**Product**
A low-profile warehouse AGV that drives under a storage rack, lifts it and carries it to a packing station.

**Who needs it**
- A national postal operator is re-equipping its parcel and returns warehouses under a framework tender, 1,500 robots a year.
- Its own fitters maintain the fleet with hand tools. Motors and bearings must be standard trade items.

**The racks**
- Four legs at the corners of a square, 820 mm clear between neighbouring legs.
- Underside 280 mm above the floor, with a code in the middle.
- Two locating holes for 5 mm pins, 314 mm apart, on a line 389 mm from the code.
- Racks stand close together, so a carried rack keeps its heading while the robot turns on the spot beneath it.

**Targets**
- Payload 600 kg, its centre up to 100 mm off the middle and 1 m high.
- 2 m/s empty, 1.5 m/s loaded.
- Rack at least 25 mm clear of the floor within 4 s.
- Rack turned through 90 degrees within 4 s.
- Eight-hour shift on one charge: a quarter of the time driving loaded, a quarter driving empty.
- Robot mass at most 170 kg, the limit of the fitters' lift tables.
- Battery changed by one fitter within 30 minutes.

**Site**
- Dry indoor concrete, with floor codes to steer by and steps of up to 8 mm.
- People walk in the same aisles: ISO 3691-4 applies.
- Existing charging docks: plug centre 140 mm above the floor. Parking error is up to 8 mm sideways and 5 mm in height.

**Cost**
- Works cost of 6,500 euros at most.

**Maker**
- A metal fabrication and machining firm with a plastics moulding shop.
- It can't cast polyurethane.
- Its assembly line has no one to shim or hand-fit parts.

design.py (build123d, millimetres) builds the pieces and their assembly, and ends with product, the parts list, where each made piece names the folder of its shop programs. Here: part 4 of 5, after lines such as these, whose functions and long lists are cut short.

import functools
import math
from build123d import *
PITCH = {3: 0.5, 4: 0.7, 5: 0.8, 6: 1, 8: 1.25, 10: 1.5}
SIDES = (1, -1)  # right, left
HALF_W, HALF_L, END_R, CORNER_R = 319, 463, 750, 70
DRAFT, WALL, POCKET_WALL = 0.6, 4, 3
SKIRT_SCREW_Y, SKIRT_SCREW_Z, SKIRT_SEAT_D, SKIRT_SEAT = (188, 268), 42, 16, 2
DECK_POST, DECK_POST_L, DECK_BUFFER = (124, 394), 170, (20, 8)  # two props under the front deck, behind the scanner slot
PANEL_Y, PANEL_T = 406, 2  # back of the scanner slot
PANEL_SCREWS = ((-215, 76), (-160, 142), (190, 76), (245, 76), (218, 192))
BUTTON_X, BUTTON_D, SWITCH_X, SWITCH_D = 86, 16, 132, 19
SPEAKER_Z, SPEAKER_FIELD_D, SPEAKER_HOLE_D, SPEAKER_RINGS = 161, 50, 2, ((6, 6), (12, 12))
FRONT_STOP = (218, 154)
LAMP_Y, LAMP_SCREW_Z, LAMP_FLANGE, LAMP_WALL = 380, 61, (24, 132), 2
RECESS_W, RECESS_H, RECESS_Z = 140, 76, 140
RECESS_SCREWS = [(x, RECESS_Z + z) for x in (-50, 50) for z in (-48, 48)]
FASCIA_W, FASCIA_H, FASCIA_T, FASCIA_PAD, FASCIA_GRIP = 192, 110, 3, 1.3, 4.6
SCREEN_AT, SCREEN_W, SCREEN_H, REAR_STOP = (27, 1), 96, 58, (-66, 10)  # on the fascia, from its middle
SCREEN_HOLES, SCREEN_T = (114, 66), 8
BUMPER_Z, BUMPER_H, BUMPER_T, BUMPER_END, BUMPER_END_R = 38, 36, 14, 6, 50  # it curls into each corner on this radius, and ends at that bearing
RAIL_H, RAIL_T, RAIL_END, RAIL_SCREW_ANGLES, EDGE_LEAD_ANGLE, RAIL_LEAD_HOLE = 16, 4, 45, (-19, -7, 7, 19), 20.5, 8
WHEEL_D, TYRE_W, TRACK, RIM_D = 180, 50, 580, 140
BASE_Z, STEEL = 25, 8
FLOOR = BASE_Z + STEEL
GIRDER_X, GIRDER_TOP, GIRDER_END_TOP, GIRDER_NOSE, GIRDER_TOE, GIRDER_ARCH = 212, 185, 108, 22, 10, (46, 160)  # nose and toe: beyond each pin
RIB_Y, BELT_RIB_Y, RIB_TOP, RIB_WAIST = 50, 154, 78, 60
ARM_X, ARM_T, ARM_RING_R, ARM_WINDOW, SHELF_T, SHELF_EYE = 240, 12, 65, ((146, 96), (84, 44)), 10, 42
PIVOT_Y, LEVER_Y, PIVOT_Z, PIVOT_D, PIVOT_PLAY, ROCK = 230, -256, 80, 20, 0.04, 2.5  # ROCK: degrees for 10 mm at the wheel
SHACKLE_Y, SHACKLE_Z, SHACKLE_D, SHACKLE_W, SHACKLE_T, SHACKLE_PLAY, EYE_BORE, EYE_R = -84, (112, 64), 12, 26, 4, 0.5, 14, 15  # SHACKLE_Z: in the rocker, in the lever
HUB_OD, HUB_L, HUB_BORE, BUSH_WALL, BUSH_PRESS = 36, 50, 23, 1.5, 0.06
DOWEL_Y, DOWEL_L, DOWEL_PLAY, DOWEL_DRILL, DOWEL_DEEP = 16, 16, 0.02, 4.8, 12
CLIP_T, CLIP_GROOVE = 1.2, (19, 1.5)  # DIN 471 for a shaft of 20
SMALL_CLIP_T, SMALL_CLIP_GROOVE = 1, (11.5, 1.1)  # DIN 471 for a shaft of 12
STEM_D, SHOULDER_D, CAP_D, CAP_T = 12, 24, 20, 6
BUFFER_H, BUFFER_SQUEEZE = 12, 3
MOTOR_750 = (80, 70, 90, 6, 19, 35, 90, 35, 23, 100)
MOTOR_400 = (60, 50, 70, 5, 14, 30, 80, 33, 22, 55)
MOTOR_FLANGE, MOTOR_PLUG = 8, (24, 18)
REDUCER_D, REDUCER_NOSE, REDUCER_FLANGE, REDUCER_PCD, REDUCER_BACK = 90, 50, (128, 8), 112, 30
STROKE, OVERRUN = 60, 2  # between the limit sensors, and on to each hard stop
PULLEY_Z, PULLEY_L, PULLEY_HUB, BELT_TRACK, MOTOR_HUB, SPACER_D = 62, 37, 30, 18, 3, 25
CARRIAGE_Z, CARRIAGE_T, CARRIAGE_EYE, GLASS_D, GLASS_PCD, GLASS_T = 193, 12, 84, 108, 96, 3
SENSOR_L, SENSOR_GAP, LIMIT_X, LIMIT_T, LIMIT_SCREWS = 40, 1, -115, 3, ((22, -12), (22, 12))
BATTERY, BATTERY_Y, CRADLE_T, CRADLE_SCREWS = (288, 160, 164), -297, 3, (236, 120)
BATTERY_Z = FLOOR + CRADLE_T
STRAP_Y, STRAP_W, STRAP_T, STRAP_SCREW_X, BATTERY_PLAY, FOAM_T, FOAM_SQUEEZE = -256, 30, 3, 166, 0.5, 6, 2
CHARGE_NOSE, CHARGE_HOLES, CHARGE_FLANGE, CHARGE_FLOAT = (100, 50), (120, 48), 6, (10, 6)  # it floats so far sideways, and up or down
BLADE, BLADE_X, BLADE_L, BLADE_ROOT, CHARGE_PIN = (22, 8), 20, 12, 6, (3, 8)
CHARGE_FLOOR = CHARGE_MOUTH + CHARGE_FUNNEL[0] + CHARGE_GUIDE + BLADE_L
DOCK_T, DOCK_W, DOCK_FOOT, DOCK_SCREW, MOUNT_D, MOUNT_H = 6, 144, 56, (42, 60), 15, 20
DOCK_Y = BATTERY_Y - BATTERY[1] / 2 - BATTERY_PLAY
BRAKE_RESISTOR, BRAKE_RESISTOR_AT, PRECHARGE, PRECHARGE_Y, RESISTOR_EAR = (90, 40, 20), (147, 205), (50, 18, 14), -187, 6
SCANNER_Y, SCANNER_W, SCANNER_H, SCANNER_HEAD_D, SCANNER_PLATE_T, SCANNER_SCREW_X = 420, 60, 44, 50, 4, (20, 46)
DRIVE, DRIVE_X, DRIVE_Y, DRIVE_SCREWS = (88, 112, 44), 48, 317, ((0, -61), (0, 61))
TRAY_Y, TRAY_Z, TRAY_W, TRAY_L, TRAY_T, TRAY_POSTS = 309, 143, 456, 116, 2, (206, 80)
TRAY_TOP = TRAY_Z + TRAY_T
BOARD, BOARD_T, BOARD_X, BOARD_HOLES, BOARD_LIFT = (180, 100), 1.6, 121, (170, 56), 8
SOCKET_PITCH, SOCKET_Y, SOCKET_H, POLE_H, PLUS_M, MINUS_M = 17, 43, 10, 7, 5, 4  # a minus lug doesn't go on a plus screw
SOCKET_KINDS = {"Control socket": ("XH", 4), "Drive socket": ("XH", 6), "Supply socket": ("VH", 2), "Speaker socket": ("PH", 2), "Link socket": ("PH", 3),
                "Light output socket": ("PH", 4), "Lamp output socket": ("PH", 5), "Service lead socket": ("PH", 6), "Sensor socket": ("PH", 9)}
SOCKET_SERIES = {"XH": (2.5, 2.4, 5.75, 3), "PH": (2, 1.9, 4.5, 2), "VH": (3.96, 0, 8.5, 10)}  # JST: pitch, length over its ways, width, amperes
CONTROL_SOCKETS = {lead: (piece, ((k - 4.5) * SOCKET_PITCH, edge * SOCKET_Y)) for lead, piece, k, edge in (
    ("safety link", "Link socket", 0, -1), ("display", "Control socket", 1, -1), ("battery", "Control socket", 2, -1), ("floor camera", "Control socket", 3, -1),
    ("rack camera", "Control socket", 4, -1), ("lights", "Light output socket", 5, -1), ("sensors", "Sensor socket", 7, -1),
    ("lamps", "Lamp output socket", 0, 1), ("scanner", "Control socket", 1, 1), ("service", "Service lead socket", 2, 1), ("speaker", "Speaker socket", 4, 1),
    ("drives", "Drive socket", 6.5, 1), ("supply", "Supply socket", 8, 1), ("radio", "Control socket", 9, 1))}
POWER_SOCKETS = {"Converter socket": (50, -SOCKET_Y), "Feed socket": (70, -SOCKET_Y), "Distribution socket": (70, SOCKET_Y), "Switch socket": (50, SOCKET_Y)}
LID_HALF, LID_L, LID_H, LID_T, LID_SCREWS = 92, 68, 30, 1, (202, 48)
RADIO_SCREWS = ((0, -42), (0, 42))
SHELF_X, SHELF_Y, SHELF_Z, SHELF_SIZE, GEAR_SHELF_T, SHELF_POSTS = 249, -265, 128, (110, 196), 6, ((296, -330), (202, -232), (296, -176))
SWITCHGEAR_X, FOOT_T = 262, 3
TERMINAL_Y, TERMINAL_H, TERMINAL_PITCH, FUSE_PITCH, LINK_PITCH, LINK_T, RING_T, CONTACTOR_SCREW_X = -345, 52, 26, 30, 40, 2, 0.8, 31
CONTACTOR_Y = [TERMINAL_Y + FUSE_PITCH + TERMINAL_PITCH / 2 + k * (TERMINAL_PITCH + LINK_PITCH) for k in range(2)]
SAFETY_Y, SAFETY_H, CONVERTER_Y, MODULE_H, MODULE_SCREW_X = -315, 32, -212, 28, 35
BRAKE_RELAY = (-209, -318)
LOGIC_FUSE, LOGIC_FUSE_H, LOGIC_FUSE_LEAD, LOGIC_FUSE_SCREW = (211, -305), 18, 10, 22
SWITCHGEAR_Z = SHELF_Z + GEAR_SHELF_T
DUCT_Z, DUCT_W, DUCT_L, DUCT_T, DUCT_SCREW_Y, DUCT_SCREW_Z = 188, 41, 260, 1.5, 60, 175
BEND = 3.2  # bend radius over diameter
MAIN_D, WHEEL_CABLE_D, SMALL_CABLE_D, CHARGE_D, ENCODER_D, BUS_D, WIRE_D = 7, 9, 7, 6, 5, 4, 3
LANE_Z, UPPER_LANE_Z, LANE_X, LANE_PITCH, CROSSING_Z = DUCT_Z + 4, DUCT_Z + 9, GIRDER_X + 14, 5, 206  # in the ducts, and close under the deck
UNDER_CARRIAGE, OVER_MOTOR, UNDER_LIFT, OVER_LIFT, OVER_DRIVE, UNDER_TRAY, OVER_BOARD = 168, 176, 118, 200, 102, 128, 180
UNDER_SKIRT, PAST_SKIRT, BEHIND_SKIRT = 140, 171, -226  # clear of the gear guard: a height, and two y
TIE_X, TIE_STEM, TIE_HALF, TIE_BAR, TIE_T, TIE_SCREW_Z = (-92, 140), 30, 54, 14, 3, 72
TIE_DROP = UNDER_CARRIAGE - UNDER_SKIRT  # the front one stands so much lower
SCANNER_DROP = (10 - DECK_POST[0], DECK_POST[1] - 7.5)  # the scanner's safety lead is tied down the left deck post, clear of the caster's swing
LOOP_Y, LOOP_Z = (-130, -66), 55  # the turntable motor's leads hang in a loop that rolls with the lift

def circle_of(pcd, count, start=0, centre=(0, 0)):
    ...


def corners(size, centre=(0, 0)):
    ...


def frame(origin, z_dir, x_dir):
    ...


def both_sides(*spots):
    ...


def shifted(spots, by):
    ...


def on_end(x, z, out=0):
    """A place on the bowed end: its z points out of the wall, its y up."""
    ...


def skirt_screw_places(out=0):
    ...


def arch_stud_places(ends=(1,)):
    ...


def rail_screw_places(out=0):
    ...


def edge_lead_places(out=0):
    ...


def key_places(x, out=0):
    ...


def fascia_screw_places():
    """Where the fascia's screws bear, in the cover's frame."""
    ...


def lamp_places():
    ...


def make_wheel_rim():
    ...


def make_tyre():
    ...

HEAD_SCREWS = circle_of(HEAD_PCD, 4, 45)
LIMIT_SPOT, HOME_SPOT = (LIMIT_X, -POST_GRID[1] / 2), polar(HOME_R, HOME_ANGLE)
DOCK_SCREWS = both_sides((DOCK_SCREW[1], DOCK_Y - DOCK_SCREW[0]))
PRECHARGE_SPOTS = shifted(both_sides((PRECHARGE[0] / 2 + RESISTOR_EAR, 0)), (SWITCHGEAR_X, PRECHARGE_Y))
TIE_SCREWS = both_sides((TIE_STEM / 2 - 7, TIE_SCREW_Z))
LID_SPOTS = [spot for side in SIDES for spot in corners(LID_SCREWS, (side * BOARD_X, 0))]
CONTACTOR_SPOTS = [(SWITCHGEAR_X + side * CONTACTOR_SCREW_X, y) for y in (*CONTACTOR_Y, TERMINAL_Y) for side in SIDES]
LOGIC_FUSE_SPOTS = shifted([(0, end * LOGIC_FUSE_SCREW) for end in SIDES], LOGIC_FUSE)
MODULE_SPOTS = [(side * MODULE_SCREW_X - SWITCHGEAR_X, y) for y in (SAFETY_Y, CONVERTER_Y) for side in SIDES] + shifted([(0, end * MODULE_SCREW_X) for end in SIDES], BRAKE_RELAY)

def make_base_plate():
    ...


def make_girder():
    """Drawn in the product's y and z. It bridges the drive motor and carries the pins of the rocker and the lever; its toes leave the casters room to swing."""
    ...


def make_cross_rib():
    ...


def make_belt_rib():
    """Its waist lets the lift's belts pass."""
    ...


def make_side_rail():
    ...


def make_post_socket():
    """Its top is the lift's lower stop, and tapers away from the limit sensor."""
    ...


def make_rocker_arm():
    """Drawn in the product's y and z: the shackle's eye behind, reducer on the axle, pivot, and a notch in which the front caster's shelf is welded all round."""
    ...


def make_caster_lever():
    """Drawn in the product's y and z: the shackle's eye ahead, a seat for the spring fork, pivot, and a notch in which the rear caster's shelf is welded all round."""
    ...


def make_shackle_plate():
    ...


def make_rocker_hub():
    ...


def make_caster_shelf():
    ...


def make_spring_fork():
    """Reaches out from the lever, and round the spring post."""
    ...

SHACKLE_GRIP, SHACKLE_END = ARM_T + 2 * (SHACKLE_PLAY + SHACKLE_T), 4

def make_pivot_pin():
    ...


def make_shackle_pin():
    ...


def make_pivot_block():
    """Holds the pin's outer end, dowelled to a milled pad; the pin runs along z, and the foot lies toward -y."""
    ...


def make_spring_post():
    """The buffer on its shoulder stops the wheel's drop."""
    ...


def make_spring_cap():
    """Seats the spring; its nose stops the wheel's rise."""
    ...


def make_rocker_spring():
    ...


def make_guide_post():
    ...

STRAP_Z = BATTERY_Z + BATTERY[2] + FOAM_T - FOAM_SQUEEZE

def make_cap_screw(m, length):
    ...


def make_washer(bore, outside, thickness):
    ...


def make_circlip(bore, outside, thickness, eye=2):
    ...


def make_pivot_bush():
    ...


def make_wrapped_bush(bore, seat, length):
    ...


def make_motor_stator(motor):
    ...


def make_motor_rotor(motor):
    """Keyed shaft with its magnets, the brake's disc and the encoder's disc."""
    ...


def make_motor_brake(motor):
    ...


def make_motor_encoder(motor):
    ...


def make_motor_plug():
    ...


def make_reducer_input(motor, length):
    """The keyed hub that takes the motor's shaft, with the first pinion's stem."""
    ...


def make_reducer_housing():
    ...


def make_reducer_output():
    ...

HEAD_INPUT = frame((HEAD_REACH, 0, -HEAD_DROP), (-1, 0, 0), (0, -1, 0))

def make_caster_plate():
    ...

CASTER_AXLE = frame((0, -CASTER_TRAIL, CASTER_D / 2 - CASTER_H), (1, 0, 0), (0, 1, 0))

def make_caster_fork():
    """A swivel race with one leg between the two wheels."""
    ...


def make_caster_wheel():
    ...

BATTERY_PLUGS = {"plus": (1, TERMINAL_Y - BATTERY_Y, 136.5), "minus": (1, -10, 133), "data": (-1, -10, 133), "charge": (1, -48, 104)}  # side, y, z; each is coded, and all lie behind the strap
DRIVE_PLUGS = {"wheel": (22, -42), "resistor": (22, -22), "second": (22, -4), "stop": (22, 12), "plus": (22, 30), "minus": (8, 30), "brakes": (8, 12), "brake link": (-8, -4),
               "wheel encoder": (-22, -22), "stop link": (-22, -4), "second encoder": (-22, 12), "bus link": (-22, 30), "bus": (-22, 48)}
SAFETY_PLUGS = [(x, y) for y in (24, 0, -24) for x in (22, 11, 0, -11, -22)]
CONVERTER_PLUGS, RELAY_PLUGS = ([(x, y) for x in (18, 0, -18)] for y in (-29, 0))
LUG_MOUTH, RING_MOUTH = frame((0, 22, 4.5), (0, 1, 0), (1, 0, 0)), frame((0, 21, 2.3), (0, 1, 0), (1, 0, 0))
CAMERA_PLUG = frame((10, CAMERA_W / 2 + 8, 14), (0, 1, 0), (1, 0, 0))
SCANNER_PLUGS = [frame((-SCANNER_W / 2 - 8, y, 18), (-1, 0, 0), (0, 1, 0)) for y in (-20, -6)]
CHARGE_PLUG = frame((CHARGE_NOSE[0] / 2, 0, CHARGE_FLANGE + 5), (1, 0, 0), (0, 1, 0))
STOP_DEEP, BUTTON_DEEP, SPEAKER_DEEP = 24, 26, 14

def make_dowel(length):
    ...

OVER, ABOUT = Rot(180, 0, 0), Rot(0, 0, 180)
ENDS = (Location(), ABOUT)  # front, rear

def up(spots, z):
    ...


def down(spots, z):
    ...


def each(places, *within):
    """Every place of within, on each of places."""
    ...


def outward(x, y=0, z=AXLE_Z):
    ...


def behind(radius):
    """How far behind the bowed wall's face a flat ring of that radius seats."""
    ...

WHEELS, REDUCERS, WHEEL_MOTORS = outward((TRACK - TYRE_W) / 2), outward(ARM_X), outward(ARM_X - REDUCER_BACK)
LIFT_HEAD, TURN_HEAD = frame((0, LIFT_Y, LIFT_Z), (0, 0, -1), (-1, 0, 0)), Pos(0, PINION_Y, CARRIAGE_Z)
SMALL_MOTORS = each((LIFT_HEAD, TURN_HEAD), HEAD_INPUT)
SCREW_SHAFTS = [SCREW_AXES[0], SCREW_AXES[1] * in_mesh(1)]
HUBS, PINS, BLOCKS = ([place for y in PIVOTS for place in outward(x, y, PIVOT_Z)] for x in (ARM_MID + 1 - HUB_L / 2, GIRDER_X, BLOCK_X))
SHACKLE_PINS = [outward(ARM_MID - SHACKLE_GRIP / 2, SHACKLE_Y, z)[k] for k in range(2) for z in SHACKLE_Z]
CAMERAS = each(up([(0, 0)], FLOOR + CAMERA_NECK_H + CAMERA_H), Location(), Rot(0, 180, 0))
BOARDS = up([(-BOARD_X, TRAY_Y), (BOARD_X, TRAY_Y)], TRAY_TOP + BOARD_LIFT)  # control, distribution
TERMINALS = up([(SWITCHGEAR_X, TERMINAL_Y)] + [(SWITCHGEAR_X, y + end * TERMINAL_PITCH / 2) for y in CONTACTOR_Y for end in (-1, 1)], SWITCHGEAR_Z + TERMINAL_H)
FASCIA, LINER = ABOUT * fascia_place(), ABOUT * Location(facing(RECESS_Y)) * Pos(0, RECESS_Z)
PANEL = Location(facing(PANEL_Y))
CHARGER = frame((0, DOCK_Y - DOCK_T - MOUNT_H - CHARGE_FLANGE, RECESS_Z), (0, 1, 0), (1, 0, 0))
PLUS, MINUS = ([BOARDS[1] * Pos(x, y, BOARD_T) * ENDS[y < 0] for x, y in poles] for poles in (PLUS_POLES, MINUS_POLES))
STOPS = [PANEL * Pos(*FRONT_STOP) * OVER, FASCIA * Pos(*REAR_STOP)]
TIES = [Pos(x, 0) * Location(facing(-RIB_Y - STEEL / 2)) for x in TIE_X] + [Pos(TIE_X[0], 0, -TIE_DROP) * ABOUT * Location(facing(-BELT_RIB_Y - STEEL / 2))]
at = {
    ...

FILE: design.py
    **{name: each(BOARDS[:1], *up([spot for piece, spot in CONTROL_SOCKETS.values() if piece == name], BOARD_T)) for name in SOCKET_KINDS},
    **{name: each(BOARDS[1:], Pos(*spot, BOARD_T)) for name, spot in POWER_SOCKETS.items()},
    **{f"{pole} {piece}": each(places, Pos(0, 0, z)) for pole, places in (("Plus", PLUS), ("Minus", MINUS)) for piece, z in (("terminal", 0), ("lug", POLE_H), ("screw", POLE_H + LINK_T))},
    "Board lid": up(both_sides((BOARD_X, TRAY_Y)), TRAY_TOP),
    "Lid screw": up(shifted(LID_SPOTS, (0, TRAY_Y)), TRAY_TOP + LID_T),
    "Radio": up([(0, TRAY_Y)], TRAY_TOP),
    "Antenna": up([(0, TRAY_Y + end * 26) for end in SIDES], TRAY_TOP + 20),
    "Radio screw": up(shifted(RADIO_SCREWS, (0, TRAY_Y)), TRAY_TOP + 2),
    "Scanner plate": up([(0, SCANNER_Y)], FLOOR),
    "Laser scanner": up([(0, SCANNER_Y)], FLOOR + SCANNER_PLATE_T),
    "Scanner hood": up([(0, SCANNER_Y)], FLOOR + SCANNER_PLATE_T + SCANNER_H),
    "Scanner screw": down(both_sides((SCANNER_SCREW_X[0], SCANNER_Y)), FLOOR),
    "Scanner plate screw": up(both_sides((SCANNER_SCREW_X[1], SCANNER_Y)), FLOOR + SCANNER_PLATE_T),
    "Battery tray": [Pos(0, BATTERY_Y, FLOOR) * Rot(0, 0, 90)],
    "Battery tray screw": up(corners(CRADLE_SCREWS, (0, BATTERY_Y)), BATTERY_Z),
    "Battery": up([(0, BATTERY_Y)], BATTERY_Z),
    "Battery strap": up([(0, STRAP_Y)], FLOOR),
    "Strap pad": down([(0, STRAP_Y)], STRAP_Z),
    "Strap screw": up(both_sides((STRAP_SCREW_X, STRAP_Y)), FLOOR + STRAP_T),
    "Contactor shelf": up([(SHELF_X, SHELF_Y)], SHELF_Z),
    "Safety shelf": up([(-SHELF_X, SHELF_Y)], SHELF_Z),
    "Shelf post": up(both_sides(*SHELF_POSTS), FLOOR),
    "Shelf screw": up(both_sides(*SHELF_POSTS), SWITCHGEAR_Z),
    "Terminal post": up([(SWITCHGEAR_X, TERMINAL_Y)], SWITCHGEAR_Z),
    "Contactor": up([(SWITCHGEAR_X, y) for y in CONTACTOR_Y], SWITCHGEAR_Z),
    "Safety controller": up([(-SWITCHGEAR_X, SAFETY_Y)], SWITCHGEAR_Z),
    "Brake relay": [Pos(*BRAKE_RELAY, SWITCHGEAR_Z) * Rot(0, 0, 90)],
    "Converter": up([(-SWITCHGEAR_X, CONVERTER_Y)], SWITCHGEAR_Z),
    "Logic fuse": [Pos(*LOGIC_FUSE, SWITCHGEAR_Z) * Rot(0, 0, -90)],
    "Precharge resistor": up([(SWITCHGEAR_X, PRECHARGE_Y)], SWITCHGEAR_Z),
    "Switchgear screw": up(CONTACTOR_SPOTS + LOGIC_FUSE_SPOTS + PRECHARGE_SPOTS + MODULE_SPOTS, SWITCHGEAR_Z + FOOT_T),
    "Main fuse": [TERMINALS[0] * Pos(0, FUSE_PITCH / 2)],
    "Busbar": [TERMINALS[2] * Pos(0, LINK_PITCH / 2)],
    "Cable lug": [TERMINALS[0] * Pos(0, 0, LINK_T) * Rot(0, 0, 90), TERMINALS[4]],
    "Ring terminal": [TERMINALS[k] * Pos(0, 0, LINK_T) * Rot(0, 0, turn) for k, turn in ((1, 90), (3, -90), (4, -90))],
    "Terminal screw": [place * Pos(0, 0, LINK_T + more) for place, more in zip(TERMINALS, (LINK_T, RING_T, 0, RING_T, RING_T))],
    "Cable duct": [end * Pos(GIRDER_X + STEEL, 0, DUCT_Z) for end in ENDS],
    "Duct screw": [place for end in SIDES for place in outward(GIRDER_X + STEEL + DUCT_T, end * DUCT_SCREW_Y, DUCT_SCREW_Z)],
    "Tie plate": TIES,
    "Tie plate screw": each(TIES[:2] + [TIES[2] * Pos(0, TIE_DROP)], *up(TIE_SCREWS, TIE_T)),
    # covers
    "Deck post": up(both_sides(DECK_POST), FLOOR),
    "Deck buffer": up(both_sides(DECK_POST), FLOOR + DECK_POST_L),
    **dict.fromkeys(("Front cover", "Front band"), ENDS[:1]),
    **dict.fromkeys(("Rear cover", "Rear band"), ENDS[1:]),
    **dict.fromkeys(("Bumper rail", "Safety edge"), ENDS),
    "Rail screw": each(ENDS, *each(rail_screw_places(), behind(3.8))),
    "Skirt screw": each(ENDS, *skirt_screw_places(-SKIRT_SEAT)),
    "Wheel arch": outward(HALF_W),
    **dict.fromkeys(("Arch grommet", "Arch stud"), arch_stud_places(SIDES)),
    "Front panel": [PANEL],
    "Panel screw": each([PANEL], *up(PANEL_SCREWS, PANEL_T)),
    "Lamp lens": lamp_places(),
    "Lamp board": each(lamp_places(), Pos(0, 0, -LAMP_WALL - BOARD_T)),
    "Lamp socket": each(lamp_places(), *down([(0, 0)], -LAMP_WALL - BOARD_T)),
    "Lamp screw": each(lamp_places(), *down([(0, end * LAMP_SCREW_Z) for end in SIDES], -LAMP_WALL - BOARD_T)),
    "Push button": key_places(BUTTON_X),
    "Push button nut": each(key_places(BUTTON_X), behind(11)),
    "Power switch": key_places(SWITCH_X)[:1],
    "Service socket": key_places(SWITCH_X)[1:],
    "Switch nut": each(key_places(SWITCH_X), behind(12.7)),
    "Speaker": [on_end(0, SPEAKER_Z) * behind(18) * OVER],
    "Stop disc": STOPS,

    **dict.fromkeys(("Stop button", "Stop button head"), each(STOPS, Pos(0, 0, 1))),
    "Stop button nut": [place * Pos(0, 0, -thickness) * OVER for place, thickness in zip(STOPS, (PANEL_T, FASCIA_T))],
    "Display fascia": [FASCIA],
    "Fascia screw": each([ABOUT], *fascia_screw_places()),
    "Display": [FASCIA * Pos(*SCREEN_AT, -FASCIA_T)],
    "Display screw": each([FASCIA], *down(corners(SCREEN_HOLES, SCREEN_AT), -FASCIA_T - SCREEN_T - BOARD_T)),
    "Recess liner": [LINER],
    "Liner screw": each([LINER], *up(shifted(RECESS_SCREWS, (0, -RECESS_Z)), POCKET_WALL)),
    "Dock bracket": [Pos(0, DOCK_Y, FLOOR) * Rot(0, 0, -90)],
    "Dock bracket screw": up(DOCK_SCREWS, FLOOR + DOCK_T),
    "Charging socket": [CHARGER],
    "Charging contact": each([CHARGER], *up(both_sides((BLADE_X, 0)), CHARGE_FLOOR)),
    "Rubber mount": each([CHARGER], *up(corners(CHARGE_HOLES), CHARGE_FLANGE)),
    "Charging socket screw": each([CHARGER], *up(corners(CHARGE_HOLES), CHARGE_FLANGE + MOUNT_H + DOCK_T)),
}


def copies(*names, share=(0, 1)):
    """The copies of these pieces; share (k, n) takes the k-th of n equal lots of each."""
    k, n = share
    return [f"{name}-{i + 1}" for name in names for i in range(k * len(at[name]) // n, (k + 1) * len(at[name]) // n)]


def place_of(copy):
    name, _, number = copy.rpartition("-")
    return at[name][int(number) - 1]


# ---------------------------------------------------------------- harness: every route
RED, BLACK, GREY, YELLOW, MOTOR_SHEATH, ENCODER_SHEATH = (f"{colour} plastic" for colour in ("red", "black", "grey", "yellow", "orange", "green"))


def cable(d, finish, *way):
    """Straight runs between corners, each rounded; a name says which body carries the corners that follow it."""
    body, points = "chassis", []
    for item in way:
        if isinstance(item, str):
            body = item
        else:
            points += [(body, Vector(point)) for point in (item if isinstance(item, list) else [item])]
    runs = [(b - a).normalized() for (_, a), (_, b) in zip(points, points[1:])]
    marks = [(*points[0], runs[0])]
    for (body, corner), before, after in zip(points[1:], runs, runs[1:]):
        reach = BEND * d * math.tan(math.radians(before.get_angle(after) / 2))
        marks += [(body, corner - before * reach, before), (body, corner + after * reach, after)] if reach > 0.5 else [(body, corner, after)]
    marks.append((*points[-1], runs[-1]))
    return {"d": d, "finish": finish, "through": [[body, [round(v, 2) for v in point], [round(v, 4) for v in run]] for body, point, run in marks]}


def leaving(plug, length):
    return [plug.position, (plug * Pos(0, 0, length)).position]


def entering(plug, length):
    return leaving(plug, length)[::-1]


def rising(plug, z):
    return leaving(plug, z - plug.position.Z)


def dropping(plug, z):
    return rising(plug, z)[::-1]


def lane(side, k, z=LANE_Z):
    """Forward through a duct, in its k-th lane from the girder."""
    return [(side * (LANE_X + k * LANE_PITCH), end * (DUCT_L / 2 + 16), z) for end in (-1, 1)]


def sockets(name, height=SOCKET_H):
    return each(at[name], Pos(0, 0, height))


def backs(name, depth):
    return each(at[name], Pos(0, 0, -depth) * OVER)


def motor_leads(name, way=1):
    return [frame(place.position + Vector(0, way * MOTOR_PLUG[0] / 2), (0, way, 0), (1, 0, 0)) for place in at[f"{name} motor plug"]]


def drive_plug(side, name):
    x, y = DRIVE_PLUGS[name]
    return Pos(side * (DRIVE_X + x), DRIVE_Y + y, FLOOR + DRIVE[2] + SOCKET_H)


def to_drive(side, name, x, z):
    """Inward from x, at height z, to a plug of that side's drive."""
    plug = drive_plug(side, name)
    return [(side * x, plug.position.Y, z), *dropping(plug, z)]


def battery_plug(name):
    side, y, z = BATTERY_PLUGS[name]
    return frame((side * (BATTERY[0] / 2 + 18), BATTERY_Y + y, BATTERY_Z + z), (side, 0, 0), (0, 1, 0))


CONTROL = {lead: BOARDS[0] * Pos(*spot, BOARD_T + SOCKET_H) for lead, (_, spot) in CONTROL_SOCKETS.items()}
DISTRIBUTION = {lead: sockets(name)[0] for lead, name in zip(("converter", "battery", "controller", "switch"), POWER_SOCKETS)}
SAFETY = dict(zip(("link", "front stop", "scanner", "front edge", "supply", "coil 2", "left encoder", "release", "reset", "drives", "coil 1", "right encoder", "brake relay", "rear stop", "rear edge"),
                  each(at["Safety controller"], *up(SAFETY_PLUGS, SAFETY_H + SOCKET_H))))
RELAY = dict(zip(("brakes", "supply", "coils"), each(at["Brake relay"], *up(RELAY_PLUGS, MODULE_H + SOCKET_H))))
CONVERTER = dict(zip(("board", "brake relay", "safety"), each(at["Converter"], *up(CONVERTER_PLUGS, MODULE_H + SOCKET_H))))


def power_cables():
    """Battery, contactors, distribution board and drives, in single cores; the resistors; the charging lead; then the logic rails."""
    (battery_lug, switched_lug), plus, minus = (each(at[f"{name} lug"], LUG_MOUTH) for name in ("Cable", "Plus", "Minus"))
    logic_tap, *precharge_taps = each(at["Ring terminal"], RING_MOUTH)
    precharge_leads = each(at["Precharge resistor"], *up([(6, -4), (16, 4)], PRECHARGE[2]))
    fuse_in, fuse_out = each(at["Logic fuse"], *up(both_sides((LOGIC_FUSE_LEAD, 0)), LOGIC_FUSE_H))
    to_board = lambda k, lug, reach: [*lane(1, k), (LANE_X + k * LANE_PITCH, lug.position.Y - reach, lug.position.Z), *entering(lug, reach)]
    feed = lambda finish, lug, plug, z: cable(MAIN_D, finish, leaving(lug, 23), (lug.position.X, lug.position.Y + 23, z), dropping(plug, z))
    return [
        cable(MAIN_D, RED, leaving(battery_plug("plus"), 18), entering(battery_lug, 18)),
        cable(MAIN_D, RED, leaving(switched_lug, 14), to_board(5, plus[0], 26)),
        cable(MAIN_D, BLACK, leaving(battery_plug("minus"), 26), (188, -262, battery_plug("minus").position.Z), (236, -205, LANE_Z), to_board(2, minus[0], 36)),
        feed(RED, plus[1], drive_plug(1, "plus"), 110), feed(BLACK, minus[1], drive_plug(1, "minus"), 110),
        feed(RED, plus[2], drive_plug(-1, "plus"), 120), feed(BLACK, minus[2], drive_plug(-1, "minus"), 110),
        *[cable(WIRE_D, RED, leaving(tap, reach), (tap.position.X + reach, lead.position.Y, tap.position.Z - drop), dropping(lead, tap.position.Z - drop)) for tap, lead, reach, drop in zip(precharge_taps, precharge_leads, (12, 16), (24, 0))],
        *[cable(ENCODER_D, RED, rising(lead, OVER_DRIVE + 2), (side * 120, 250, OVER_DRIVE + 2), to_drive(side, "resistor", 120, OVER_DRIVE + 2)) for side, lead in zip(SIDES, sockets("Brake resistor", BRAKE_RESISTOR[2]))],
        cable(CHARGE_D, BLACK, leaving(battery_plug("charge"), 20), entering(CHARGER * CHARGE_PLUG, 132)),
        cable(WIRE_D, RED, logic_tap.position, dropping(fuse_in, logic_tap.position.Z)),
        cable(WIRE_D, RED, rising(fuse_out, LANE_Z), (216, BEHIND_SKIRT, LANE_Z), lane(1, 0), (LANE_X, 180, LANE_Z), dropping(DISTRIBUTION["battery"], LANE_Z)),
        cable(WIRE_D, RED, rising(DISTRIBUTION["switch"], 176), (156, 402, 176), entering(backs("Power switch", BUTTON_DEEP)[0], 13)),
        cable(BUS_D, RED, rising(CONVERTER["board"], 187), lane(-1, 2), (-232, 205, CROSSING_Z), (100, 205, CROSSING_Z), dropping(DISTRIBUTION["converter"], LANE_Z)),
        *[cable(WIRE_D, RED, rising(CONVERTER[name], 183), dropping(plugs["supply"], 183)) for name, plugs in (("safety", SAFETY), ("brake relay", RELAY))],
        cable(WIRE_D, RED, rising(DISTRIBUTION["controller"], LANE_Z), dropping(CONTROL["supply"], LANE_Z)),
    ]


def motor_cables():
    """Phases with brake, and encoder, for each of the four motors; then the drives' CAN bus with their 24 V."""
    found, wheels = [], motor_leads("Wheel")
    for side, hand, power, encoder in zip(SIDES, HANDS, wheels[::2], wheels[1::2]):
        found += [cable(WHEEL_CABLE_D, MOTOR_SHEATH, f"{hand} rocker", leaving(power, 55), "chassis", (side * 70, 150, UNDER_LIFT), dropping(drive_plug(side, "wheel"), UNDER_LIFT)),
                  cable(ENCODER_D, ENCODER_SHEATH, f"{hand} rocker", leaving(encoder, 55), "chassis", (side * 52, 150, UNDER_LIFT), (side * 52, 255, UNDER_LIFT), dropping(drive_plug(side, "wheel encoder"), UNDER_LIFT))]
    loop = lambda plug: ["carriage", leaving(plug, LOOP_Y[0] - plug.position.Y), (plug.position.X, LOOP_Y[0], LOOP_Z), (plug.position.X, LOOP_Y[1], LOOP_Z), "chassis", (plug.position.X, LOOP_Y[1], OVER_MOTOR)]
    (lift_power, lift_encoder), (turn_power, turn_encoder) = motor_leads("Lift"), motor_leads("Turn")
    inner, outer = turn_power.position.X, turn_encoder.position.X
    return found + [
        cable(SMALL_CABLE_D, MOTOR_SHEATH, lift_power.position, to_drive(-1, "second", inner, lift_power.position.Z)),
        cable(ENCODER_D, ENCODER_SHEATH, leaving(lift_encoder, 20), (-128, 265, UNDER_TRAY), to_drive(-1, "second encoder", 128, UNDER_TRAY)),
        cable(SMALL_CABLE_D, MOTOR_SHEATH, *loop(turn_power), (inner, 40, OVER_MOTOR), (inner, 170, UNDER_LIFT), to_drive(1, "second", inner, UNDER_LIFT)),
        cable(ENCODER_D, ENCODER_SHEATH, *loop(turn_encoder), (outer, 40, OVER_MOTOR), (outer, 150, UNDER_TRAY), (128, 235, UNDER_TRAY), to_drive(1, "second encoder", 128, UNDER_TRAY)),
        cable(BUS_D, GREY, rising(CONTROL["drives"], 178), (-82, 386, 178), (-82, 386, OVER_DRIVE), dropping(drive_plug(-1, "bus"), OVER_DRIVE)),
        cable(BUS_D, GREY, rising(drive_plug(-1, "bus link"), OVER_DRIVE), dropping(drive_plug(1, "bus link"), OVER_DRIVE)),
    ]


def pole(lead, offset):
    """Where one of the leads that share a plug of the control board leaves it."""
    return CONTROL[lead] * Pos(offset, 0)


def sensor_cables():
    """Limit and home sensors, cameras and their lights, battery data, scanner data and radio."""
    lower, upper, home = sockets("Inductive sensor", SENSOR_L)
    (rack_camera, floor_camera), (rack_light, floor_light) = each(CAMERAS, CAMERA_PLUG), sockets("Light socket")
    under_skirt = lambda x, plug: [(x, 135, UNDER_SKIRT), (x, PAST_SKIRT, UNDER_SKIRT), (x, PAST_SKIRT, OVER_LIFT), *dropping(plug, OVER_LIFT)]
    return [
        *[cable(WIRE_D, BLACK, leaving(plug, x - plug.position.X), (x, LIMIT_SPOT[1], UNDER_CARRIAGE), (x, 80, UNDER_CARRIAGE), under_skirt(x, pole("sensors", offset))) for plug, x, offset in ((lower, -62, 0), (upper, -74, -6))],
        cable(WIRE_D, BLACK, "carriage", leaving(home, home.position.Z - 90), (95, LOOP_Y[1], 90), "chassis", (95, LOOP_Y[1], UNDER_CARRIAGE), (95, 80, UNDER_CARRIAGE), under_skirt(95, pole("sensors", 6))),
        cable(BUS_D, GREY, leaving(rack_camera, 16), (-70, 45, 160), (-100, 45, 160), (-100, 80, 160), under_skirt(-100, CONTROL["rack camera"])),
        cable(WIRE_D, BLACK, leaving(rack_light, 13), (-10, 53, 145), (-60, 53, 156), (-84, 53, 156), (-84, 80, 156), under_skirt(-84, pole("lights", 2))),
        cable(BUS_D, GREY, leaving(floor_camera, 18), (-60, 47, UNDER_LIFT), (-121, 47, UNDER_LIFT), (-121, 85, UNDER_LIFT), under_skirt(-121, CONTROL["floor camera"])),
        cable(WIRE_D, BLACK, rising(floor_light, UNDER_LIFT), (10, 54, UNDER_LIFT), (-115, 54, UNDER_LIFT), (-115, 85, UNDER_LIFT), under_skirt(-110, pole("lights", -2))),
        cable(BUS_D, GREY, leaving(battery_plug("data"), 26), (-188, -270, battery_plug("data").position.Z), (-LANE_X, -205, LANE_Z), lane(-1, 0), (-LANE_X, 175, LANE_Z), dropping(CONTROL["battery"], OVER_LIFT)),
        cable(BUS_D, GREY, leaving(at["Laser scanner"][0] * SCANNER_PLUGS[0], 67), (-105, 382, 145), (CONTROL["scanner"].position.X, 382, 145), (CONTROL["scanner"].position.X, 382, OVER_BOARD), dropping(CONTROL["scanner"], OVER_BOARD)),
        cable(WIRE_D, GREY, rising(sockets("Radio", 26)[0], 184), dropping(CONTROL["radio"], 184)),
    ]


def panel_cables():
    """What the covers carry for the control board: display, lamps, service socket and speaker."""
    right_lamp, left_lamp = sockets("Lamp socket")
    to_lamp = lambda lamp, z: [(lamp.position.X, lamp.position.Y - 22, z), *entering(lamp, 22)]
    return [
        cable(BUS_D, GREY, leaving(backs("Display", SCREEN_T + SOCKET_H)[0], 22), (-194, -380, LANE_Z), (-194, -290, LANE_Z), (-231, -215, LANE_Z), lane(-1, 1), (-231, 180, LANE_Z), dropping(CONTROL["display"], OVER_LIFT)),
        cable(WIRE_D, BLACK, rising(pole("lamps", -3), OVER_BOARD), to_lamp(left_lamp, OVER_BOARD)),
        cable(WIRE_D, BLACK, rising(pole("lamps", 3), 186), (-170, 324, 186), (-85, 324, 186), (-30, 344, 197), (30, 344, 197), (200, 335, 186), to_lamp(right_lamp, 186)),
        cable(BUS_D, GREY, rising(CONTROL["service"], 186), (-156, 402, 180), entering(backs("Service socket", BUTTON_DEEP)[0], 14)),
        cable(WIRE_D, BLACK, rising(CONTROL["speaker"], OVER_BOARD), (-85, 402, OVER_BOARD), entering(backs("Speaker", SPEAKER_DEEP)[0], 20)),
    ]


def stop_cables():
    """The safety controller's link, its five sensors, two push buttons and two wheel encoders, the drives' torque-off, the brakes' relay and supply, and the contactors' coils with their mirror contacts."""
    (front_stop, rear_stop), (release, reset) = backs("Stop button", STOP_DEEP), backs("Push button", BUTTON_DEEP)
    front_edge, rear_edge = (end * place * OVER for end, place in zip(ENDS, edge_lead_places(RAIL_T + 1)[::-1]))
    scanner = at["Laser scanner"][0] * SCANNER_PLUGS[1]
    coils = [frame((SWITCHGEAR_X - 27, y, SWITCHGEAR_Z + 33), (-1, 0, 0), (0, 1, 0)) for y in CONTACTOR_Y]
    upper_lane = lambda plug, k: [*rising(plug, UPPER_LANE_Z), *lane(-1, k, UPPER_LANE_Z)]
    past_rocker = lambda x, y, name, z: [(-x, 186, UPPER_LANE_Z), (-x, 200, 175), (-228, y - 44, 160), (-205, y - 12, z), (-130, y, z), *to_drive(-1, name, 130, z)]

    def past_battery(coil, plug, x, y):
        """On the floor ahead of the battery, which comes out to the rear."""
        dip = [(x, BEHIND_SKIRT, FLOOR + WIRE_D), (x - 40, y, FLOOR + WIRE_D)]
        return [*leaving(coil, 14), (x, BEHIND_SKIRT, 150), *dip, *[(-a, b, z) for a, b, z in reversed(dip)], (-x, BEHIND_SKIRT, 187), *dropping(plug, 187)]

    def along_rib(k, plug, x, y):
        """Back from a wheel's encoder, and to the left along the top of the rearmost rib."""
        low, side = RIB_TOP + BUS_D / 2, SIDES[k]
        return [f"{HANDS[k]} rocker", leaving(motor_leads("Wheel", -1)[2 * k + 1], 40), "chassis", (side * 54, -90, low), (side * 54, y, low), (-x, y, low), (-x, BEHIND_SKIRT, low), (-x, BEHIND_SKIRT, 203), dropping(plug, 203)]

    return [
        cable(BUS_D, GREY, rising(SAFETY["link"], LANE_Z), lane(-1, 3), (-241, 185, LANE_Z), dropping(CONTROL["safety link"], LANE_Z)),
        cable(WIRE_D, YELLOW, rising(SAFETY["front stop"], LANE_Z), lane(-1, 4), (-240, 366, LANE_Z), (FRONT_STOP[0], 366, 196), entering(front_stop, 14)),
        cable(BUS_D, YELLOW, rising(SAFETY["scanner"], LANE_Z), lane(-1, 5), (-263, 200, LANE_Z), (-245, SCANNER_DROP[1], LANE_Z), (*SCANNER_DROP, LANE_Z), (*SCANNER_DROP, scanner.position.Z), entering(scanner, scanner.position.X - SCANNER_DROP[0])),
        cable(WIRE_D, YELLOW, rising(SAFETY["front edge"], LANE_Z), lane(-1, 6), (-292, 305, LANE_Z), (-292, 305, BUMPER_Z), (-285, 370, BUMPER_Z), entering(front_edge, 26)),
        cable(WIRE_D, YELLOW, leaving(rear_stop, 14), (-SWITCHGEAR_X, -362, 153), (-SWITCHGEAR_X, -362, 187), dropping(SAFETY["rear stop"], 187)),
        cable(WIRE_D, YELLOW, leaving(rear_edge, 14), (-284, -392, 72), (-298, -371, 90), (-298, -371, 187), dropping(SAFETY["rear edge"], 187)),
        *[cable(WIRE_D, YELLOW, upper_lane(SAFETY[name], k), (-LANE_X - k * LANE_PITCH, y, OVER_LIFT), (button.position.X, y, OVER_LIFT), entering(button, 18)) for name, button, k, y in (("release", release, 3, 372), ("reset", reset, 4, 377))],
        *[cable(BUS_D, ENCODER_SHEATH, *along_rib(k, SAFETY[f"{hand} encoder"], x, y)) for (k, hand), x, y in zip(enumerate(HANDS), (162, 170), (-BELT_RIB_Y - 2, -BELT_RIB_Y + 2))],
        cable(WIRE_D, YELLOW, upper_lane(SAFETY["drives"], 6), past_rocker(256, 262, "stop", OVER_DRIVE)),
        cable(WIRE_D, YELLOW, rising(SAFETY["brake relay"], LANE_Z), (-235, -352, LANE_Z), dropping(RELAY["coils"], LANE_Z)),
        cable(WIRE_D, RED, upper_lane(RELAY["brakes"], 5), past_rocker(251, 256, "brakes", OVER_DRIVE + 6)),
        *[cable(WIRE_D, colour, rising(drive_plug(-1, name), z), dropping(drive_plug(1, name), z)) for name, colour, z in (("stop link", YELLOW, OVER_DRIVE), ("brake link", RED, OVER_DRIVE + 6))],
        cable(WIRE_D, YELLOW, past_battery(coils[0], SAFETY["coil 1"], 178, -209)),
        cable(WIRE_D, YELLOW, past_battery(coils[1], SAFETY["coil 2"], 186, -202)),
    ]


# ---------------------------------------------------------------- bill of materials
S235, S355, FREE_CUTTING, C45, CHROMOLY = "mild steel S235", "structural steel S355", "free-cutting steel 11SMnPb30", "steel C45", "alloy steel 42CrMo4"
AL5052, AL6061, A356, PC_ABS = "aluminium 5052-H32", "aluminium 6061-T6", "aluminium A356", "PC-ABS V0"
FRAME_PAINT, BLACK_PAINT, BLACK_PLASTIC, SHELL, ORANGE, ZINC = "dark grey paint", "black paint", "black plastic", "#2c2d31 plastic", "#f07a28 plastic", "zinc steel"
SERVO_750 = "servo motor 48 V 750 W, 2.4 Nm, 3000 rpm rated and 3600 top, with 2.5 Nm spring brake 24 V and 17-bit encoder with a safety-rated sin/cos output"
SERVO_400 = "servo motor 48 V 400 W, 1.27 Nm, 3000 rpm, with 1.5 Nm spring brake 24 V and 17-bit multi-turn absolute encoder"
HUB_REDUCER = "planetary hub reducer 15:1, size 90, 110 Nm, with paired output bearings and lip seal"
LIFT_GEARHEAD = "right-angle planetary gearbox 5:1, size 60, 40 Nm"
TURN_GEARHEAD = "right-angle planetary gearbox 35:1, size 60, 40 Nm"
BALL_SCREW = "ball screw and nut 25 x 5, thread 105 long, 16.9 kN, with wipers; end machined and flange counterbored to order"
SCREW_BEARING = "angular contact ball bearing 7203 B 2RS, 17 x 40 x 12"
SLEWING_BEARING = "four-point contact slewing ball bearing 115 x 225 x 27, pilots f7, sealed, static 120 kN"
CASTER = "twin-wheel swivel castor 75 mm, polyurethane, top plate 96 x 76, 300 kg"
BELT_IDLER = "toothed idler pulley HTD 5M, 20 teeth, 15 mm belt, on two sealed bearings and a spindle tapped M6"
RADIO = "Wi-Fi to CAN bridge with two antennas, 24 V 2 W"
SCANNER = "safety laser scanner 270 degrees, sets of warning and stop fields picked by two-channel inputs, 24 V 4 W"
STOP_BUTTON = "emergency stop button 22 mm, short body, 30 mm head, twist release, 2 NC"
CHARGING_SOCKET = "docking charge socket 60 V 40 A, with CAN and sense pins"


def made(name, material, finish):
    return {name: {"folder": name.lower().replace(" ", "_"), "material": material, "finish": finish}}


def unit(name, material, finish, grams, threads=()):
    return {"bought": name, "material": material, "finish": finish, "grams": grams, "threads": list(threads)}


def tapped(d, mouths, depth, pitch=None):
    return [{"male": False, "d": d, "pitch": pitch or PITCH[d], "from": list(mouth.position), "to": list((mouth * Pos(0, 0, depth)).position)} for mouth in mouths]


def threaded(d, pitch, z0, z1):
    return [{"male": True, "d": d, "pitch": pitch, "from": [0, 0, z0], "to": [0, 0, z1]}]


def board_socket(series, ways):
    return unit(f"keyed connector JST {series}, {ways} ways, {SOCKET_SERIES[series][-1]} A, board socket with its plug", "PA6", "white plastic", 1)


def standoff(m, length, stud, grams):
    return unit(f"male-female hexagon standoff M{m} x {length} + {stud}", "steel", ZINC, grams, threaded(m, PITCH[m], -stud, 0) + tapped(m, down([(0, 0)], length), 12))


def board_terminal(m):
    return unit(f"soldered board terminal M{m}, 85 A", "brass", "tin-plated copper", 5, tapped(m, [Location()], POLE_H))


def cable_lug(m):
    return unit(f"tubular cable lug 10 mm2, M{m}, sleeved", "copper", "tin-plated copper", 6)


BOARD_SOCKET = board_socket("XH", 4)
GEARHEAD_THREADS = tapped(6, down(HEAD_SCREWS, 0), 14) + tapped(5, each([HEAD_INPUT], *up(circle_of(MOTOR_400[2], 4, 45), 0)), 15)


# ---------------------------------------------------------------- links and axes
X, Y, Z = [1, 0, 0], [0, 1, 0], [0, 0, 1]
HANDS, CORNERS = ("right", "left"), ("front right", "front left", "rear right", "rear left")
LIFT_SCREWS, LIFT_BELTS = ("lift screw", "rear lift screw"), ("Lift belt-1", "Long lift belt-1")


def motor(name, share=(0, 1), parts=("stator", "rotor", "brake", "encoder", "plug")):
    return copies(*[f"{name} motor {part}" for part in parts], share=share)


def motor_case(name, share=(0, 1)):
    return motor(name, share, ("stator", "brake", "encoder", "plug"))


def bodies():
    links = {"chassis": ["Base plate-1"]}
    for k, hand in enumerate(HANDS):
        half = (k, 2)
        front, rear = (copies("Rocker hub", "Pivot bush", "Shackle bush", "Caster shelf", "Caster plate", "Caster screw", share=(n, 4)) for n in (k, k + 2))
        links[f"{hand} rocker"] = copies("Rocker arm", "Hub reducer housing", "Hub reducer screw", "Wheel motor screw", share=half) + motor_case("Wheel", half) + front
        links[f"{hand} lever"] = copies("Caster lever", "Spring fork", share=half) + rear
        links[f"{hand} shackle"] = copies("Shackle plate", "Shackle pin", "Shackle circlip", share=half)
        links[f"{hand} wheel"] = copies("Wheel rim", "Tyre", "Wheel screw", "Hub reducer output", share=half)
        links[f"{hand} rotor"] = copies("Wheel motor rotor", "Hub reducer input", share=half)
    for k, corner in enumerate(CORNERS, 1):
        links[f"{corner} fork"], links[f"{corner} caster"] = [f"Caster fork-{k}"], [f"Caster wheel-{k}"]
    links["carriage"] = (copies("Carriage", "Guide sleeve", "Guide bush", "Nut housing", "Conical seat", "Spherical washer", "Nut housing screw", "Ball nut", "Ball nut screw",
                                "Slewing bearing inner ring", "Slewing bearing screw", "Camera window", "Window bezel", "Window screw", "Gear guard", "Gear guard screw", "Turn gearhead case", "Turn gearhead screw")
                         + motor_case("Turn") + copies("Small motor screw", share=(1, 2)) + copies("Inductive sensor", "Sensor nut", share=(2, 3)))
    for k, screw in enumerate(LIFT_SCREWS):
        links[screw] = copies("Ball screw", "Screw key", "Screw pulley", "Pulley spacer", "Screw bearing inner ring", "Tab washer", "Lock nut", share=(k, 2))
    links["lift pulley"] = ["Lift gearhead shaft-1", "Motor pulley-1", "Shaft washer-1", "Shaft screw-1"]
    links["idler"] = ["Idler pulley-1"]
    links["lift rotor"] = ["Lift motor rotor-1", "Lift gearhead input-1"]
    links["turntable"] = copies("Load plate", "Plate pad", "Pad plug", "Rating plate", "Locating pin", "Plate screw", "Ring gear", "Slewing bearing outer ring")
    links["pinion"] = ["Turn gearhead shaft-1", "Pinion-1", "Shaft washer-2", "Shaft screw-2"]
    links["turn rotor"] = ["Turn motor rotor-1", "Turn gearhead input-1"]
    return links


def hinge(body, on, place, axis, **more):
    return {"name": body, "type": "hinge", "on": on, "moves": body, "at": list(place.position), "axis": axis, **more}


def joints():
    axes = []
    for k, hand in enumerate(HANDS):
        axes += [hinge(f"{hand} rocker", "chassis", HUBS[k] * Pos(0, 0, HUB_L / 2), X, range=[-ROCK, ROCK]),
                 hinge(f"{hand} lever", "chassis", HUBS[k + 2] * Pos(0, 0, HUB_L / 2), X),
                 hinge(f"{hand} shackle", f"{hand} rocker", SHACKLE_PINS[2 * k] * Pos(0, 0, SHACKLE_GRIP / 2), X),
                 hinge(f"{hand} wheel", f"{hand} rocker", WHEELS[k] * Pos(0, 0, TYRE_W / 2), X),
                 hinge(f"{hand} rotor", f"{hand} rocker", WHEEL_MOTORS[k], X)]
    for corner, on, place in zip(CORNERS, ("right rocker", "left rocker", "right lever", "left lever"), at["Caster plate"]):
        axes += [hinge(f"{corner} fork", on, place, Z), hinge(f"{corner} caster", f"{corner} fork", place * CASTER_AXLE, X)]
    return axes + [{"name": "lift", "type": "slide", "on": "chassis", "moves": "carriage", "at": [0, 0, CARRIAGE_Z], "axis": Z, "range": [-OVERRUN, STROKE + OVERRUN]},
                   *[hinge(screw, "chassis", place, Z) for screw, place in zip(LIFT_SCREWS, at["Pulley spacer"])], hinge("lift pulley", "chassis", LIFT_HEAD, Z), hinge("lift rotor", "chassis", SMALL_MOTORS[0], X),
                   hinge("idler", "chassis", at["Idler pulley"][0] * Pos(0, 0, BELT_TRACK / 2), Z),
                   hinge("turntable", "carriage", at["Ring gear"][0], Z), hinge("pinion", "carriage", TURN_HEAD, Z), hinge("turn rotor", "carriage", SMALL_MOTORS[1], X)]


def joins():
    to = lambda host, how, guests: [[guest, host, how] for guest in guests]
    pairs = lambda guests, hosts, how: [[guest, host, how] for guest, host in zip(guests, hosts)]
    # The welds are MIG fillets, made in jigs before coating; their beads are not drawn
    # Bands, speaker, safety edges, floor window and strap pad are stuck on with acrylic tape, and every screw in metal has a dry nylon locking patch
    found = to("Base plate-1", "weld", copies("Girder", "Cross rib", "Belt rib", "Side rail", "Post socket")) + to("Carriage-1", "weld", copies("Guide sleeve"))
    for k in range(2):
        found += to(f"Girder-{k + 1}", "weld", copies("Cross rib", "Belt rib"))
        found += to(f"Caster lever-{k + 1}", "weld", [f"Spring fork-{k + 1}"])
    for k, arm in enumerate(copies("Rocker arm", "Caster lever")):
        found += to(arm, "weld", copies("Rocker hub", "Caster shelf", share=(k, 4))) + to(arm, "press", [f"Shackle bush-{k + 1}"])
        found += to(f"Rocker hub-{k + 1}", "press", copies("Pivot bush", share=(k, 4)))
    found += [[name, "Front cover-1" if place_of(name).position.Y > 0 else "Rear cover-1", "snap"] for name in copies("Arch grommet")] + pairs(copies("Arch stud"), copies("Arch grommet"), "snap")
    return (found + pairs(copies("Guide bush"), 2 * copies("Guide sleeve"), "press") + to("Load plate-1", "press", copies("Locating pin")) + to("Base plate-1", "press", copies("Pivot block dowel"))
            + pairs(copies("Tyre"), copies("Wheel rim"), "overmould") + to("Charging socket-1", "press", copies("Charging contact"))
            + to("Plate pad-1", "press", copies("Pad plug")) + to("Electronics tray-1", "press", copies("Board standoff", "Clinch nut"))
            + to("Load plate-1", "glue", copies("Plate pad", "Rating plate")) + to("Battery strap-1", "glue", copies("Strap pad")) + to("Camera bracket-1", "glue", copies("Floor window"))
            + pairs(copies("Front band", "Rear band", "Speaker", "Safety edge"), copies("Front cover", "Rear cover", "Front cover", "Bumper rail"), "glue")
            + to("Control board-1", "solder", copies(*SOCKET_KINDS)) + to("Distribution board-1", "solder", copies(*POWER_SOCKETS, "Plus terminal", "Minus terminal"))
            + pairs(copies("Light socket", "Lamp socket"), copies("Light board", "Lamp board"), "solder"))


# ---------------------------------------------------------------- order of assembly
def axis_of(copy, sense=1):
    return tuple(round(sense * v, 5) for v in place_of(copy).z_axis.direction)


def put(names, way=Z, travel=220):
    return [{"put": list(names), "from": list(way), "travel": travel}]


def fit(*pieces, share=(0, 1), travel=35, sense=1):
    """Each piece in turn, every copy along its own axis."""
    steps = []
    for piece in pieces:
        names = copies(piece, share=share)
        for way in dict.fromkeys(axis_of(name, sense) for name in names):
            steps += put([name for name in names if axis_of(name, sense) == way], way, travel)
    return steps


def group(name, first, steps, way=Z, travel=220):
    return [{"group": name, "steps": [{"put": list(first)}, *steps]}, *put([f"@{name}"], way, travel)]


def tie_plate(k):
    return put([f"Tie plate-{k + 1}"]) + fit("Tie plate screw", share=(k, 3))


def block_steps(k):
    """The front pair or the rear; the rear pair goes on before the levers, whose shelves overhang its feet."""
    pair = (k, 2)
    return fit("Pivot block dowel", share=pair) + put(copies("Pivot block", share=pair)) + fit("Pivot block screw", share=pair)


def rocker_steps(k):
    """The lever comes down over its spring post, and the rocker with its drive in from the side."""
    half, out, inward = (k, 2), [SIDES[k], 0, 0], [-SIDES[k], 0, 0]
    own = lambda *pieces: copies(*pieces, share=half)
    bushed = lambda n: put([f"Rocker hub-{n + 1}"], out, 60) + put([f"Caster shelf-{n + 1}"], [0, 0, -1], 40) + fit("Pivot bush", "Shackle bush", share=(n, 4))
    drive = put(own("Hub reducer housing", "Hub reducer output", "Hub reducer input"), inward, 80) + fit("Hub reducer screw", share=half) + put(motor("Wheel", half), inward, 60) + fit("Wheel motor screw", share=half)
    return group(f"{HANDS[k]} lever", own("Caster lever"), put(own("Spring fork")) + bushed(k + 2)) + group(f"{HANDS[k]} drive", own("Rocker arm"), bushed(k) + drive, out, 290)


def wheel_steps(k):
    """The shackle is pinned before the wheel covers it."""
    half, out = (k, 2), [SIDES[k], 0, 0]
    own = lambda piece: copies(piece, share=half)
    return (put(own("Shackle plate")) + fit("Shackle pin", share=half, travel=110) + fit("Shackle circlip", share=half, travel=8)
            + group(f"{HANDS[k]} wheel", own("Wheel rim"), put(own("Tyre"), out, 60), out, 80) + fit("Wheel screw", share=half))


def camera_steps():
    light = lambda k: group(f"light {k + 1}", [f"Light board-{k + 1}"], fit("Light socket", share=(k, 2)), [0, 0, SIDES[k]], 70)
    pair = group("camera pair", ["Code camera-2"], put(["Code camera-1"]) + fit("Camera screw") + light(0) + fit("Light screw"))
    return pair + light(1) + fit("Floor light screw", travel=90) + fit("Floor window", sense=-1)


def screw_steps(k):
    half, below = (k, 2), [0, 0, -1]
    own = lambda *pieces: copies(*pieces, share=half)
    bearings = [step for n in range(2) for step in put(copies("Screw bearing inner ring", "Screw bearing outer ring", share=(2 * k + n, 4)))]
    screw = put(own("Nut housing")) + fit("Ball nut screw", share=half) + put(own("Screw key"), SCREW_SHAFTS[k].x_axis.direction, 20) + put(own("Screw pulley"), below, 85) + put(own("Pulley spacer"), below, 45)
    return (put(own("Bearing housing")) + fit("Bearing housing screw", share=half) + bearings + fit("Bearing circlip", share=half)
            + group(LIFT_SCREWS[k], own("Ball screw", "Ball nut"), screw) + fit("Tab washer", "Lock nut", "Conical seat", "Spherical washer", share=half))


def lift_steps():
    """Both nuts are wound to one height, under a straight edge, before the belts go on. The bracket tightens the short belt, and then the idler the long one."""
    first, second, below = (0, 2), (1, 2), [0, 0, -1]
    gearing = put(copies("Lift gearhead case", "Lift gearhead shaft", "Lift gearhead input")) + fit("Lift gearhead screw", "Motor pulley") + fit("Shaft washer", "Shaft screw", share=first)
    idler = put(copies("Idler spindle", "Idler pulley"), below, 80) + fit("Idler washer", "Idler screw")
    carriage = (put(copies("Guide sleeve"), below, 40) + fit("Guide bush", travel=80) + put(copies("Turn gearhead case", "Turn gearhead shaft", "Turn gearhead input"), below, 50) + fit("Turn gearhead screw")
                + put(motor("Turn"), X, 50) + fit("Small motor screw", share=second) + fit("Pinion") + fit("Shaft washer", "Shaft screw", share=second) + fit("Inductive sensor", "Sensor nut", share=(2, 3)))
    return (screw_steps(0) + screw_steps(1) + put(copies("Pulley guard")) + fit("Pulley guard screw", "Brake resistor", "Brake resistor screw")
            + group("lift gearing", ["Lift bracket-1"], gearing + idler) + [{"put": [belt], "in_place": "wound"} for belt in LIFT_BELTS] + fit("Lift bracket screw") + put(["Belt guard-1"]) + fit("Belt guard screw") + tie_plate(2)
            + put(motor("Lift"), [-1, 0, 0], 50) + fit("Small motor screw", share=first)
            + group("lift limits", ["Sensor bracket-1"], [step for k in range(2) for step in fit("Inductive sensor", "Sensor nut", share=(k, 3))]) + fit("Sensor bracket screw", travel=14)
            + group("carriage", ["Carriage-1"], carriage) + fit("Nut housing screw") + fit("Stop washer", "Stop washer screw"))

def electric_steps():
    return (put(copies("Servo drive")) + fit("Servo drive screw", "Tray post", "Shelf post", "Deck post", "Deck buffer") + group("tray", ["Electronics tray-1"], fit("Board standoff", sense=-1) + fit("Clinch nut")) + fit("Tray screw")
            + group("control board", ["Control board-1"], fit(*SOCKET_KINDS)) + group("distribution board", ["Distribution board-1"], fit(*POWER_SOCKETS, "Plus terminal", "Minus terminal"))
            + fit("Board screw", "Plus lug", "Plus screw", "Minus lug", "Minus screw", "Board lid", "Lid screw") + put(copies("Radio", "Antenna")) + fit("Radio screw")
            + group("scanner", ["Scanner plate-1"], put(copies("Laser scanner", "Scanner hood")) + fit("Scanner screw")) + fit("Scanner plate screw")
            + fit("Contactor shelf", "Safety shelf", "Shelf screw", "Terminal post", "Contactor", "Precharge resistor", "Logic fuse", "Safety controller", "Brake relay", "Converter", "Switchgear screw", "Main fuse", "Busbar", "Cable lug", "Ring terminal", "Terminal screw")
            + put(["Battery tray-1"], [0, -1, 0], 260) + fit("Battery tray screw") + group("strap", ["Battery strap-1"], fit("Strap pad", travel=185)) + put(["Battery-1"], [0, -1, 0], 260) + fit("Strap screw")
            + group("dock", ["Dock bracket-1"], group("charging socket", copies("Charging socket", "Charging contact"), fit("Rubber mount"), [0, -1, 0], 60) + fit("Charging socket screw")) + fit("Dock bracket screw"))


def cover_steps():
    back = [0, -1, 0]
    stop = lambda half: fit("Stop disc", share=half) + put(copies("Stop button", "Stop button head", share=half), axis_of(f"Stop disc-{half[0] + 1}"), 40) + fit("Stop button nut", share=half)
    bumper = lambda k, way: put([f"Bumper rail-{k + 1}"], way, 120) + fit("Rail screw", share=(k, 2)) + put([f"Safety edge-{k + 1}"], way, 120)
    lamps = [step for k in range(2) for step in group(f"lamp {k + 1}", [f"Lamp board-{k + 1}"], fit("Lamp socket", share=(k, 2)), back, 60)]
    front = (put(["Front band-1"], Y, 420) + bumper(0, Y) + fit("Push button", "Power switch", "Service socket", "Push button nut", "Switch nut") + put(["Speaker-1"], back, 80)
             + group("front panel", ["Front panel-1"], stop((0, 2)), back, 80) + fit("Panel screw") + put(copies("Lamp lens"), back, 60) + lamps + fit("Lamp screw"))
    rear = (put(["Rear band-1"], back, 420) + bumper(1, back)
            + group("display", ["Display fascia-1"], fit("Display", sense=-1) + fit("Display screw") + stop((1, 2)), Y, 80) + fit("Fascia screw")
            + put(["Recess liner-1"], Y, 80) + fit("Liner screw"))
    arches = [step for k, hand in enumerate(HANDS) for step in group(f"{hand} arch", [f"Wheel arch-{k + 1}"], fit("Arch stud", share=(k, 2), sense=-1), [SIDES[k], 0, 0], 40)]
    return group("rear cover", ["Rear cover-1"], rear, back, 620) + group("front cover", ["Front cover-1"], front, Y, 480) + fit("Skirt screw", "Arch grommet") + arches


def order():
    """For service the arches pull off and each cover slides away after four screws; the plate's eight screws free the ring gear, and with it the turntable and the lift.
    With the rear cover and the dock bracket off and the strap slackened, the battery slides out under the lowered plate."""
    return ([{"put": ["Base plate-1"]}] + [step for piece in ("Post socket", "Side rail", "Girder", "Cross rib", "Belt rib") for step in put(copies(piece))]
            + tie_plate(0) + tie_plate(1) + put(copies("Guide post", "Spring post")) + fit("Post screw")
            + group("cameras", ["Camera bracket-1"], camera_steps()) + fit("Camera bracket screw")
            + lift_steps()
            + fit("Stop buffer", travel=120) + block_steps(1) + rocker_steps(0) + rocker_steps(1) + block_steps(0) + fit("Pivot pin", travel=110) + fit("Pivot circlip", travel=12)
            + wheel_steps(0) + wheel_steps(1) + fit("Rocker spring", "Spring cap", "Spring cap screw", travel=110) + put(copies("Cable duct")) + fit("Duct screw")
            + put(copies("Caster plate", "Caster fork", "Caster wheel"), [0, 0, -1], 110) + fit("Caster screw")
            + put(copies("Slewing bearing inner ring", "Slewing bearing outer ring")) + fit("Slewing bearing screw", "Camera window", "Window bezel", "Window screw")
            + electric_steps() + fit("Gear guard", "Gear guard screw", "Ring gear") + cover_steps()
            + group("load plate", ["Load plate-1"], fit("Locating pin", "Plate pad", "Rating plate", travel=50)) + fit("Plate screw", "Pad plug"))


def placed(name, piece):
    return [place * piece for place in at[name]]


if __name__ == "__main__":
    assembly = Compound(children=[
        *placed("Base plate", make_base_plate()),  # Base plate
        *placed("Girder", make_girder()),  # Girder
        *placed("Cross rib", make_cross_rib()),  # Cross rib
        *placed("Belt rib", make_belt_rib()),  # Belt rib
        *placed("Side rail", make_side_rail()),  # Side rail
        *placed("Post socket", make_post_socket()),  # Post socket
        *placed("Rocker arm", make_rocker_arm()),  # Rocker arm
        *placed("Caster lever", make_caster_lever()),  # Caster lever
        *placed("Rocker hub", make_rocker_hub()),  # Rocker hub
        *placed("Caster shelf", make_caster_shelf()),  # Caster shelf
        *placed("Spring fork", make_spring_fork()),  # Spring fork
        *placed("Pivot bush", make_pivot_bush()),  # Pivot bush
        *placed("Pivot pin", make_pivot_pin()),  # Pivot pin
        *placed("Pivot circlip", make_circlip(CLIP_GROOVE[0], 27, CLIP_T)),  # Pivot circlip
        *placed("Pivot block", make_pivot_block()),  # Pivot block
        *placed("Pivot block dowel", make_dowel(DOWEL_L)),  # Pivot block dowel
        *placed("Pivot block screw", make_cap_screw(8, 25)),  # Pivot block screw
        *placed("Shackle bush", make_wrapped_bush(SHACKLE_D, EYE_BORE, ARM_T)),  # Shackle bush
        *placed("Shackle plate", make_shackle_plate()),  # Shackle plate
        *placed("Shackle pin", make_shackle_pin()),  # Shackle pin
        *placed("Shackle circlip", make_circlip(SMALL_CLIP_GROOVE[0], 17, SMALL_CLIP_T, 1.2)),  # Shackle circlip
        *placed("Spring post", make_spring_post()),  # Spring post
        *placed("Stop buffer", make_washer(STEM_D, SHOULDER_D, BUFFER_H)),  # Stop buffer
        *placed("Rocker spring", make_rocker_spring()),  # Rocker spring
        *placed("Spring cap", make_spring_cap()),  # Spring cap
        *placed("Spring cap screw", make_cap_screw(6, 16)),  # Spring cap screw
        *placed("Hub reducer housing", make_reducer_housing()),  # Hub reducer housing
        *placed("Hub reducer output", make_reducer_output()),  # Hub reducer output
        *placed("Hub reducer input", make_reducer_input(MOTOR_750, 2 * REDUCER_BACK)),  # Hub reducer input
        *placed("Hub reducer screw", make_cap_screw(8, 20)),  # Hub reducer screw
        *placed("Wheel motor stator", make_motor_stator(MOTOR_750)),  # Wheel motor stator
        *placed("Wheel motor rotor", make_motor_rotor(MOTOR_750)),  # Wheel motor rotor
        *placed("Wheel motor brake", make_motor_brake(MOTOR_750)),  # Wheel motor brake
        *placed("Wheel motor encoder", make_motor_encoder(MOTOR_750)),  # Wheel motor encoder
        *placed("Wheel motor plug", make_motor_plug()),  # Wheel motor plug
        *placed("Wheel motor screw", make_cap_screw(6, 20)),  # Wheel motor screw
        *placed("Wheel rim", make_wheel_rim()),  # Wheel rim
        *placed("Tyre", make_tyre()),  # Tyre
        *placed("Wheel screw", make_cap_screw(8, 20)),  # Wheel screw
        *placed("Caster plate", make_caster_plate()),  # Caster plate
        *placed("Caster fork", make_caster_fork()),  # Caster fork
        *placed("Caster wheel", make_caster_wheel()),  # Caster wheel
        *placed("Caster screw", make_cap_screw(8, 16)),  # Caster screw
        *placed("Guide post", make_guide_post()),  # Guide post
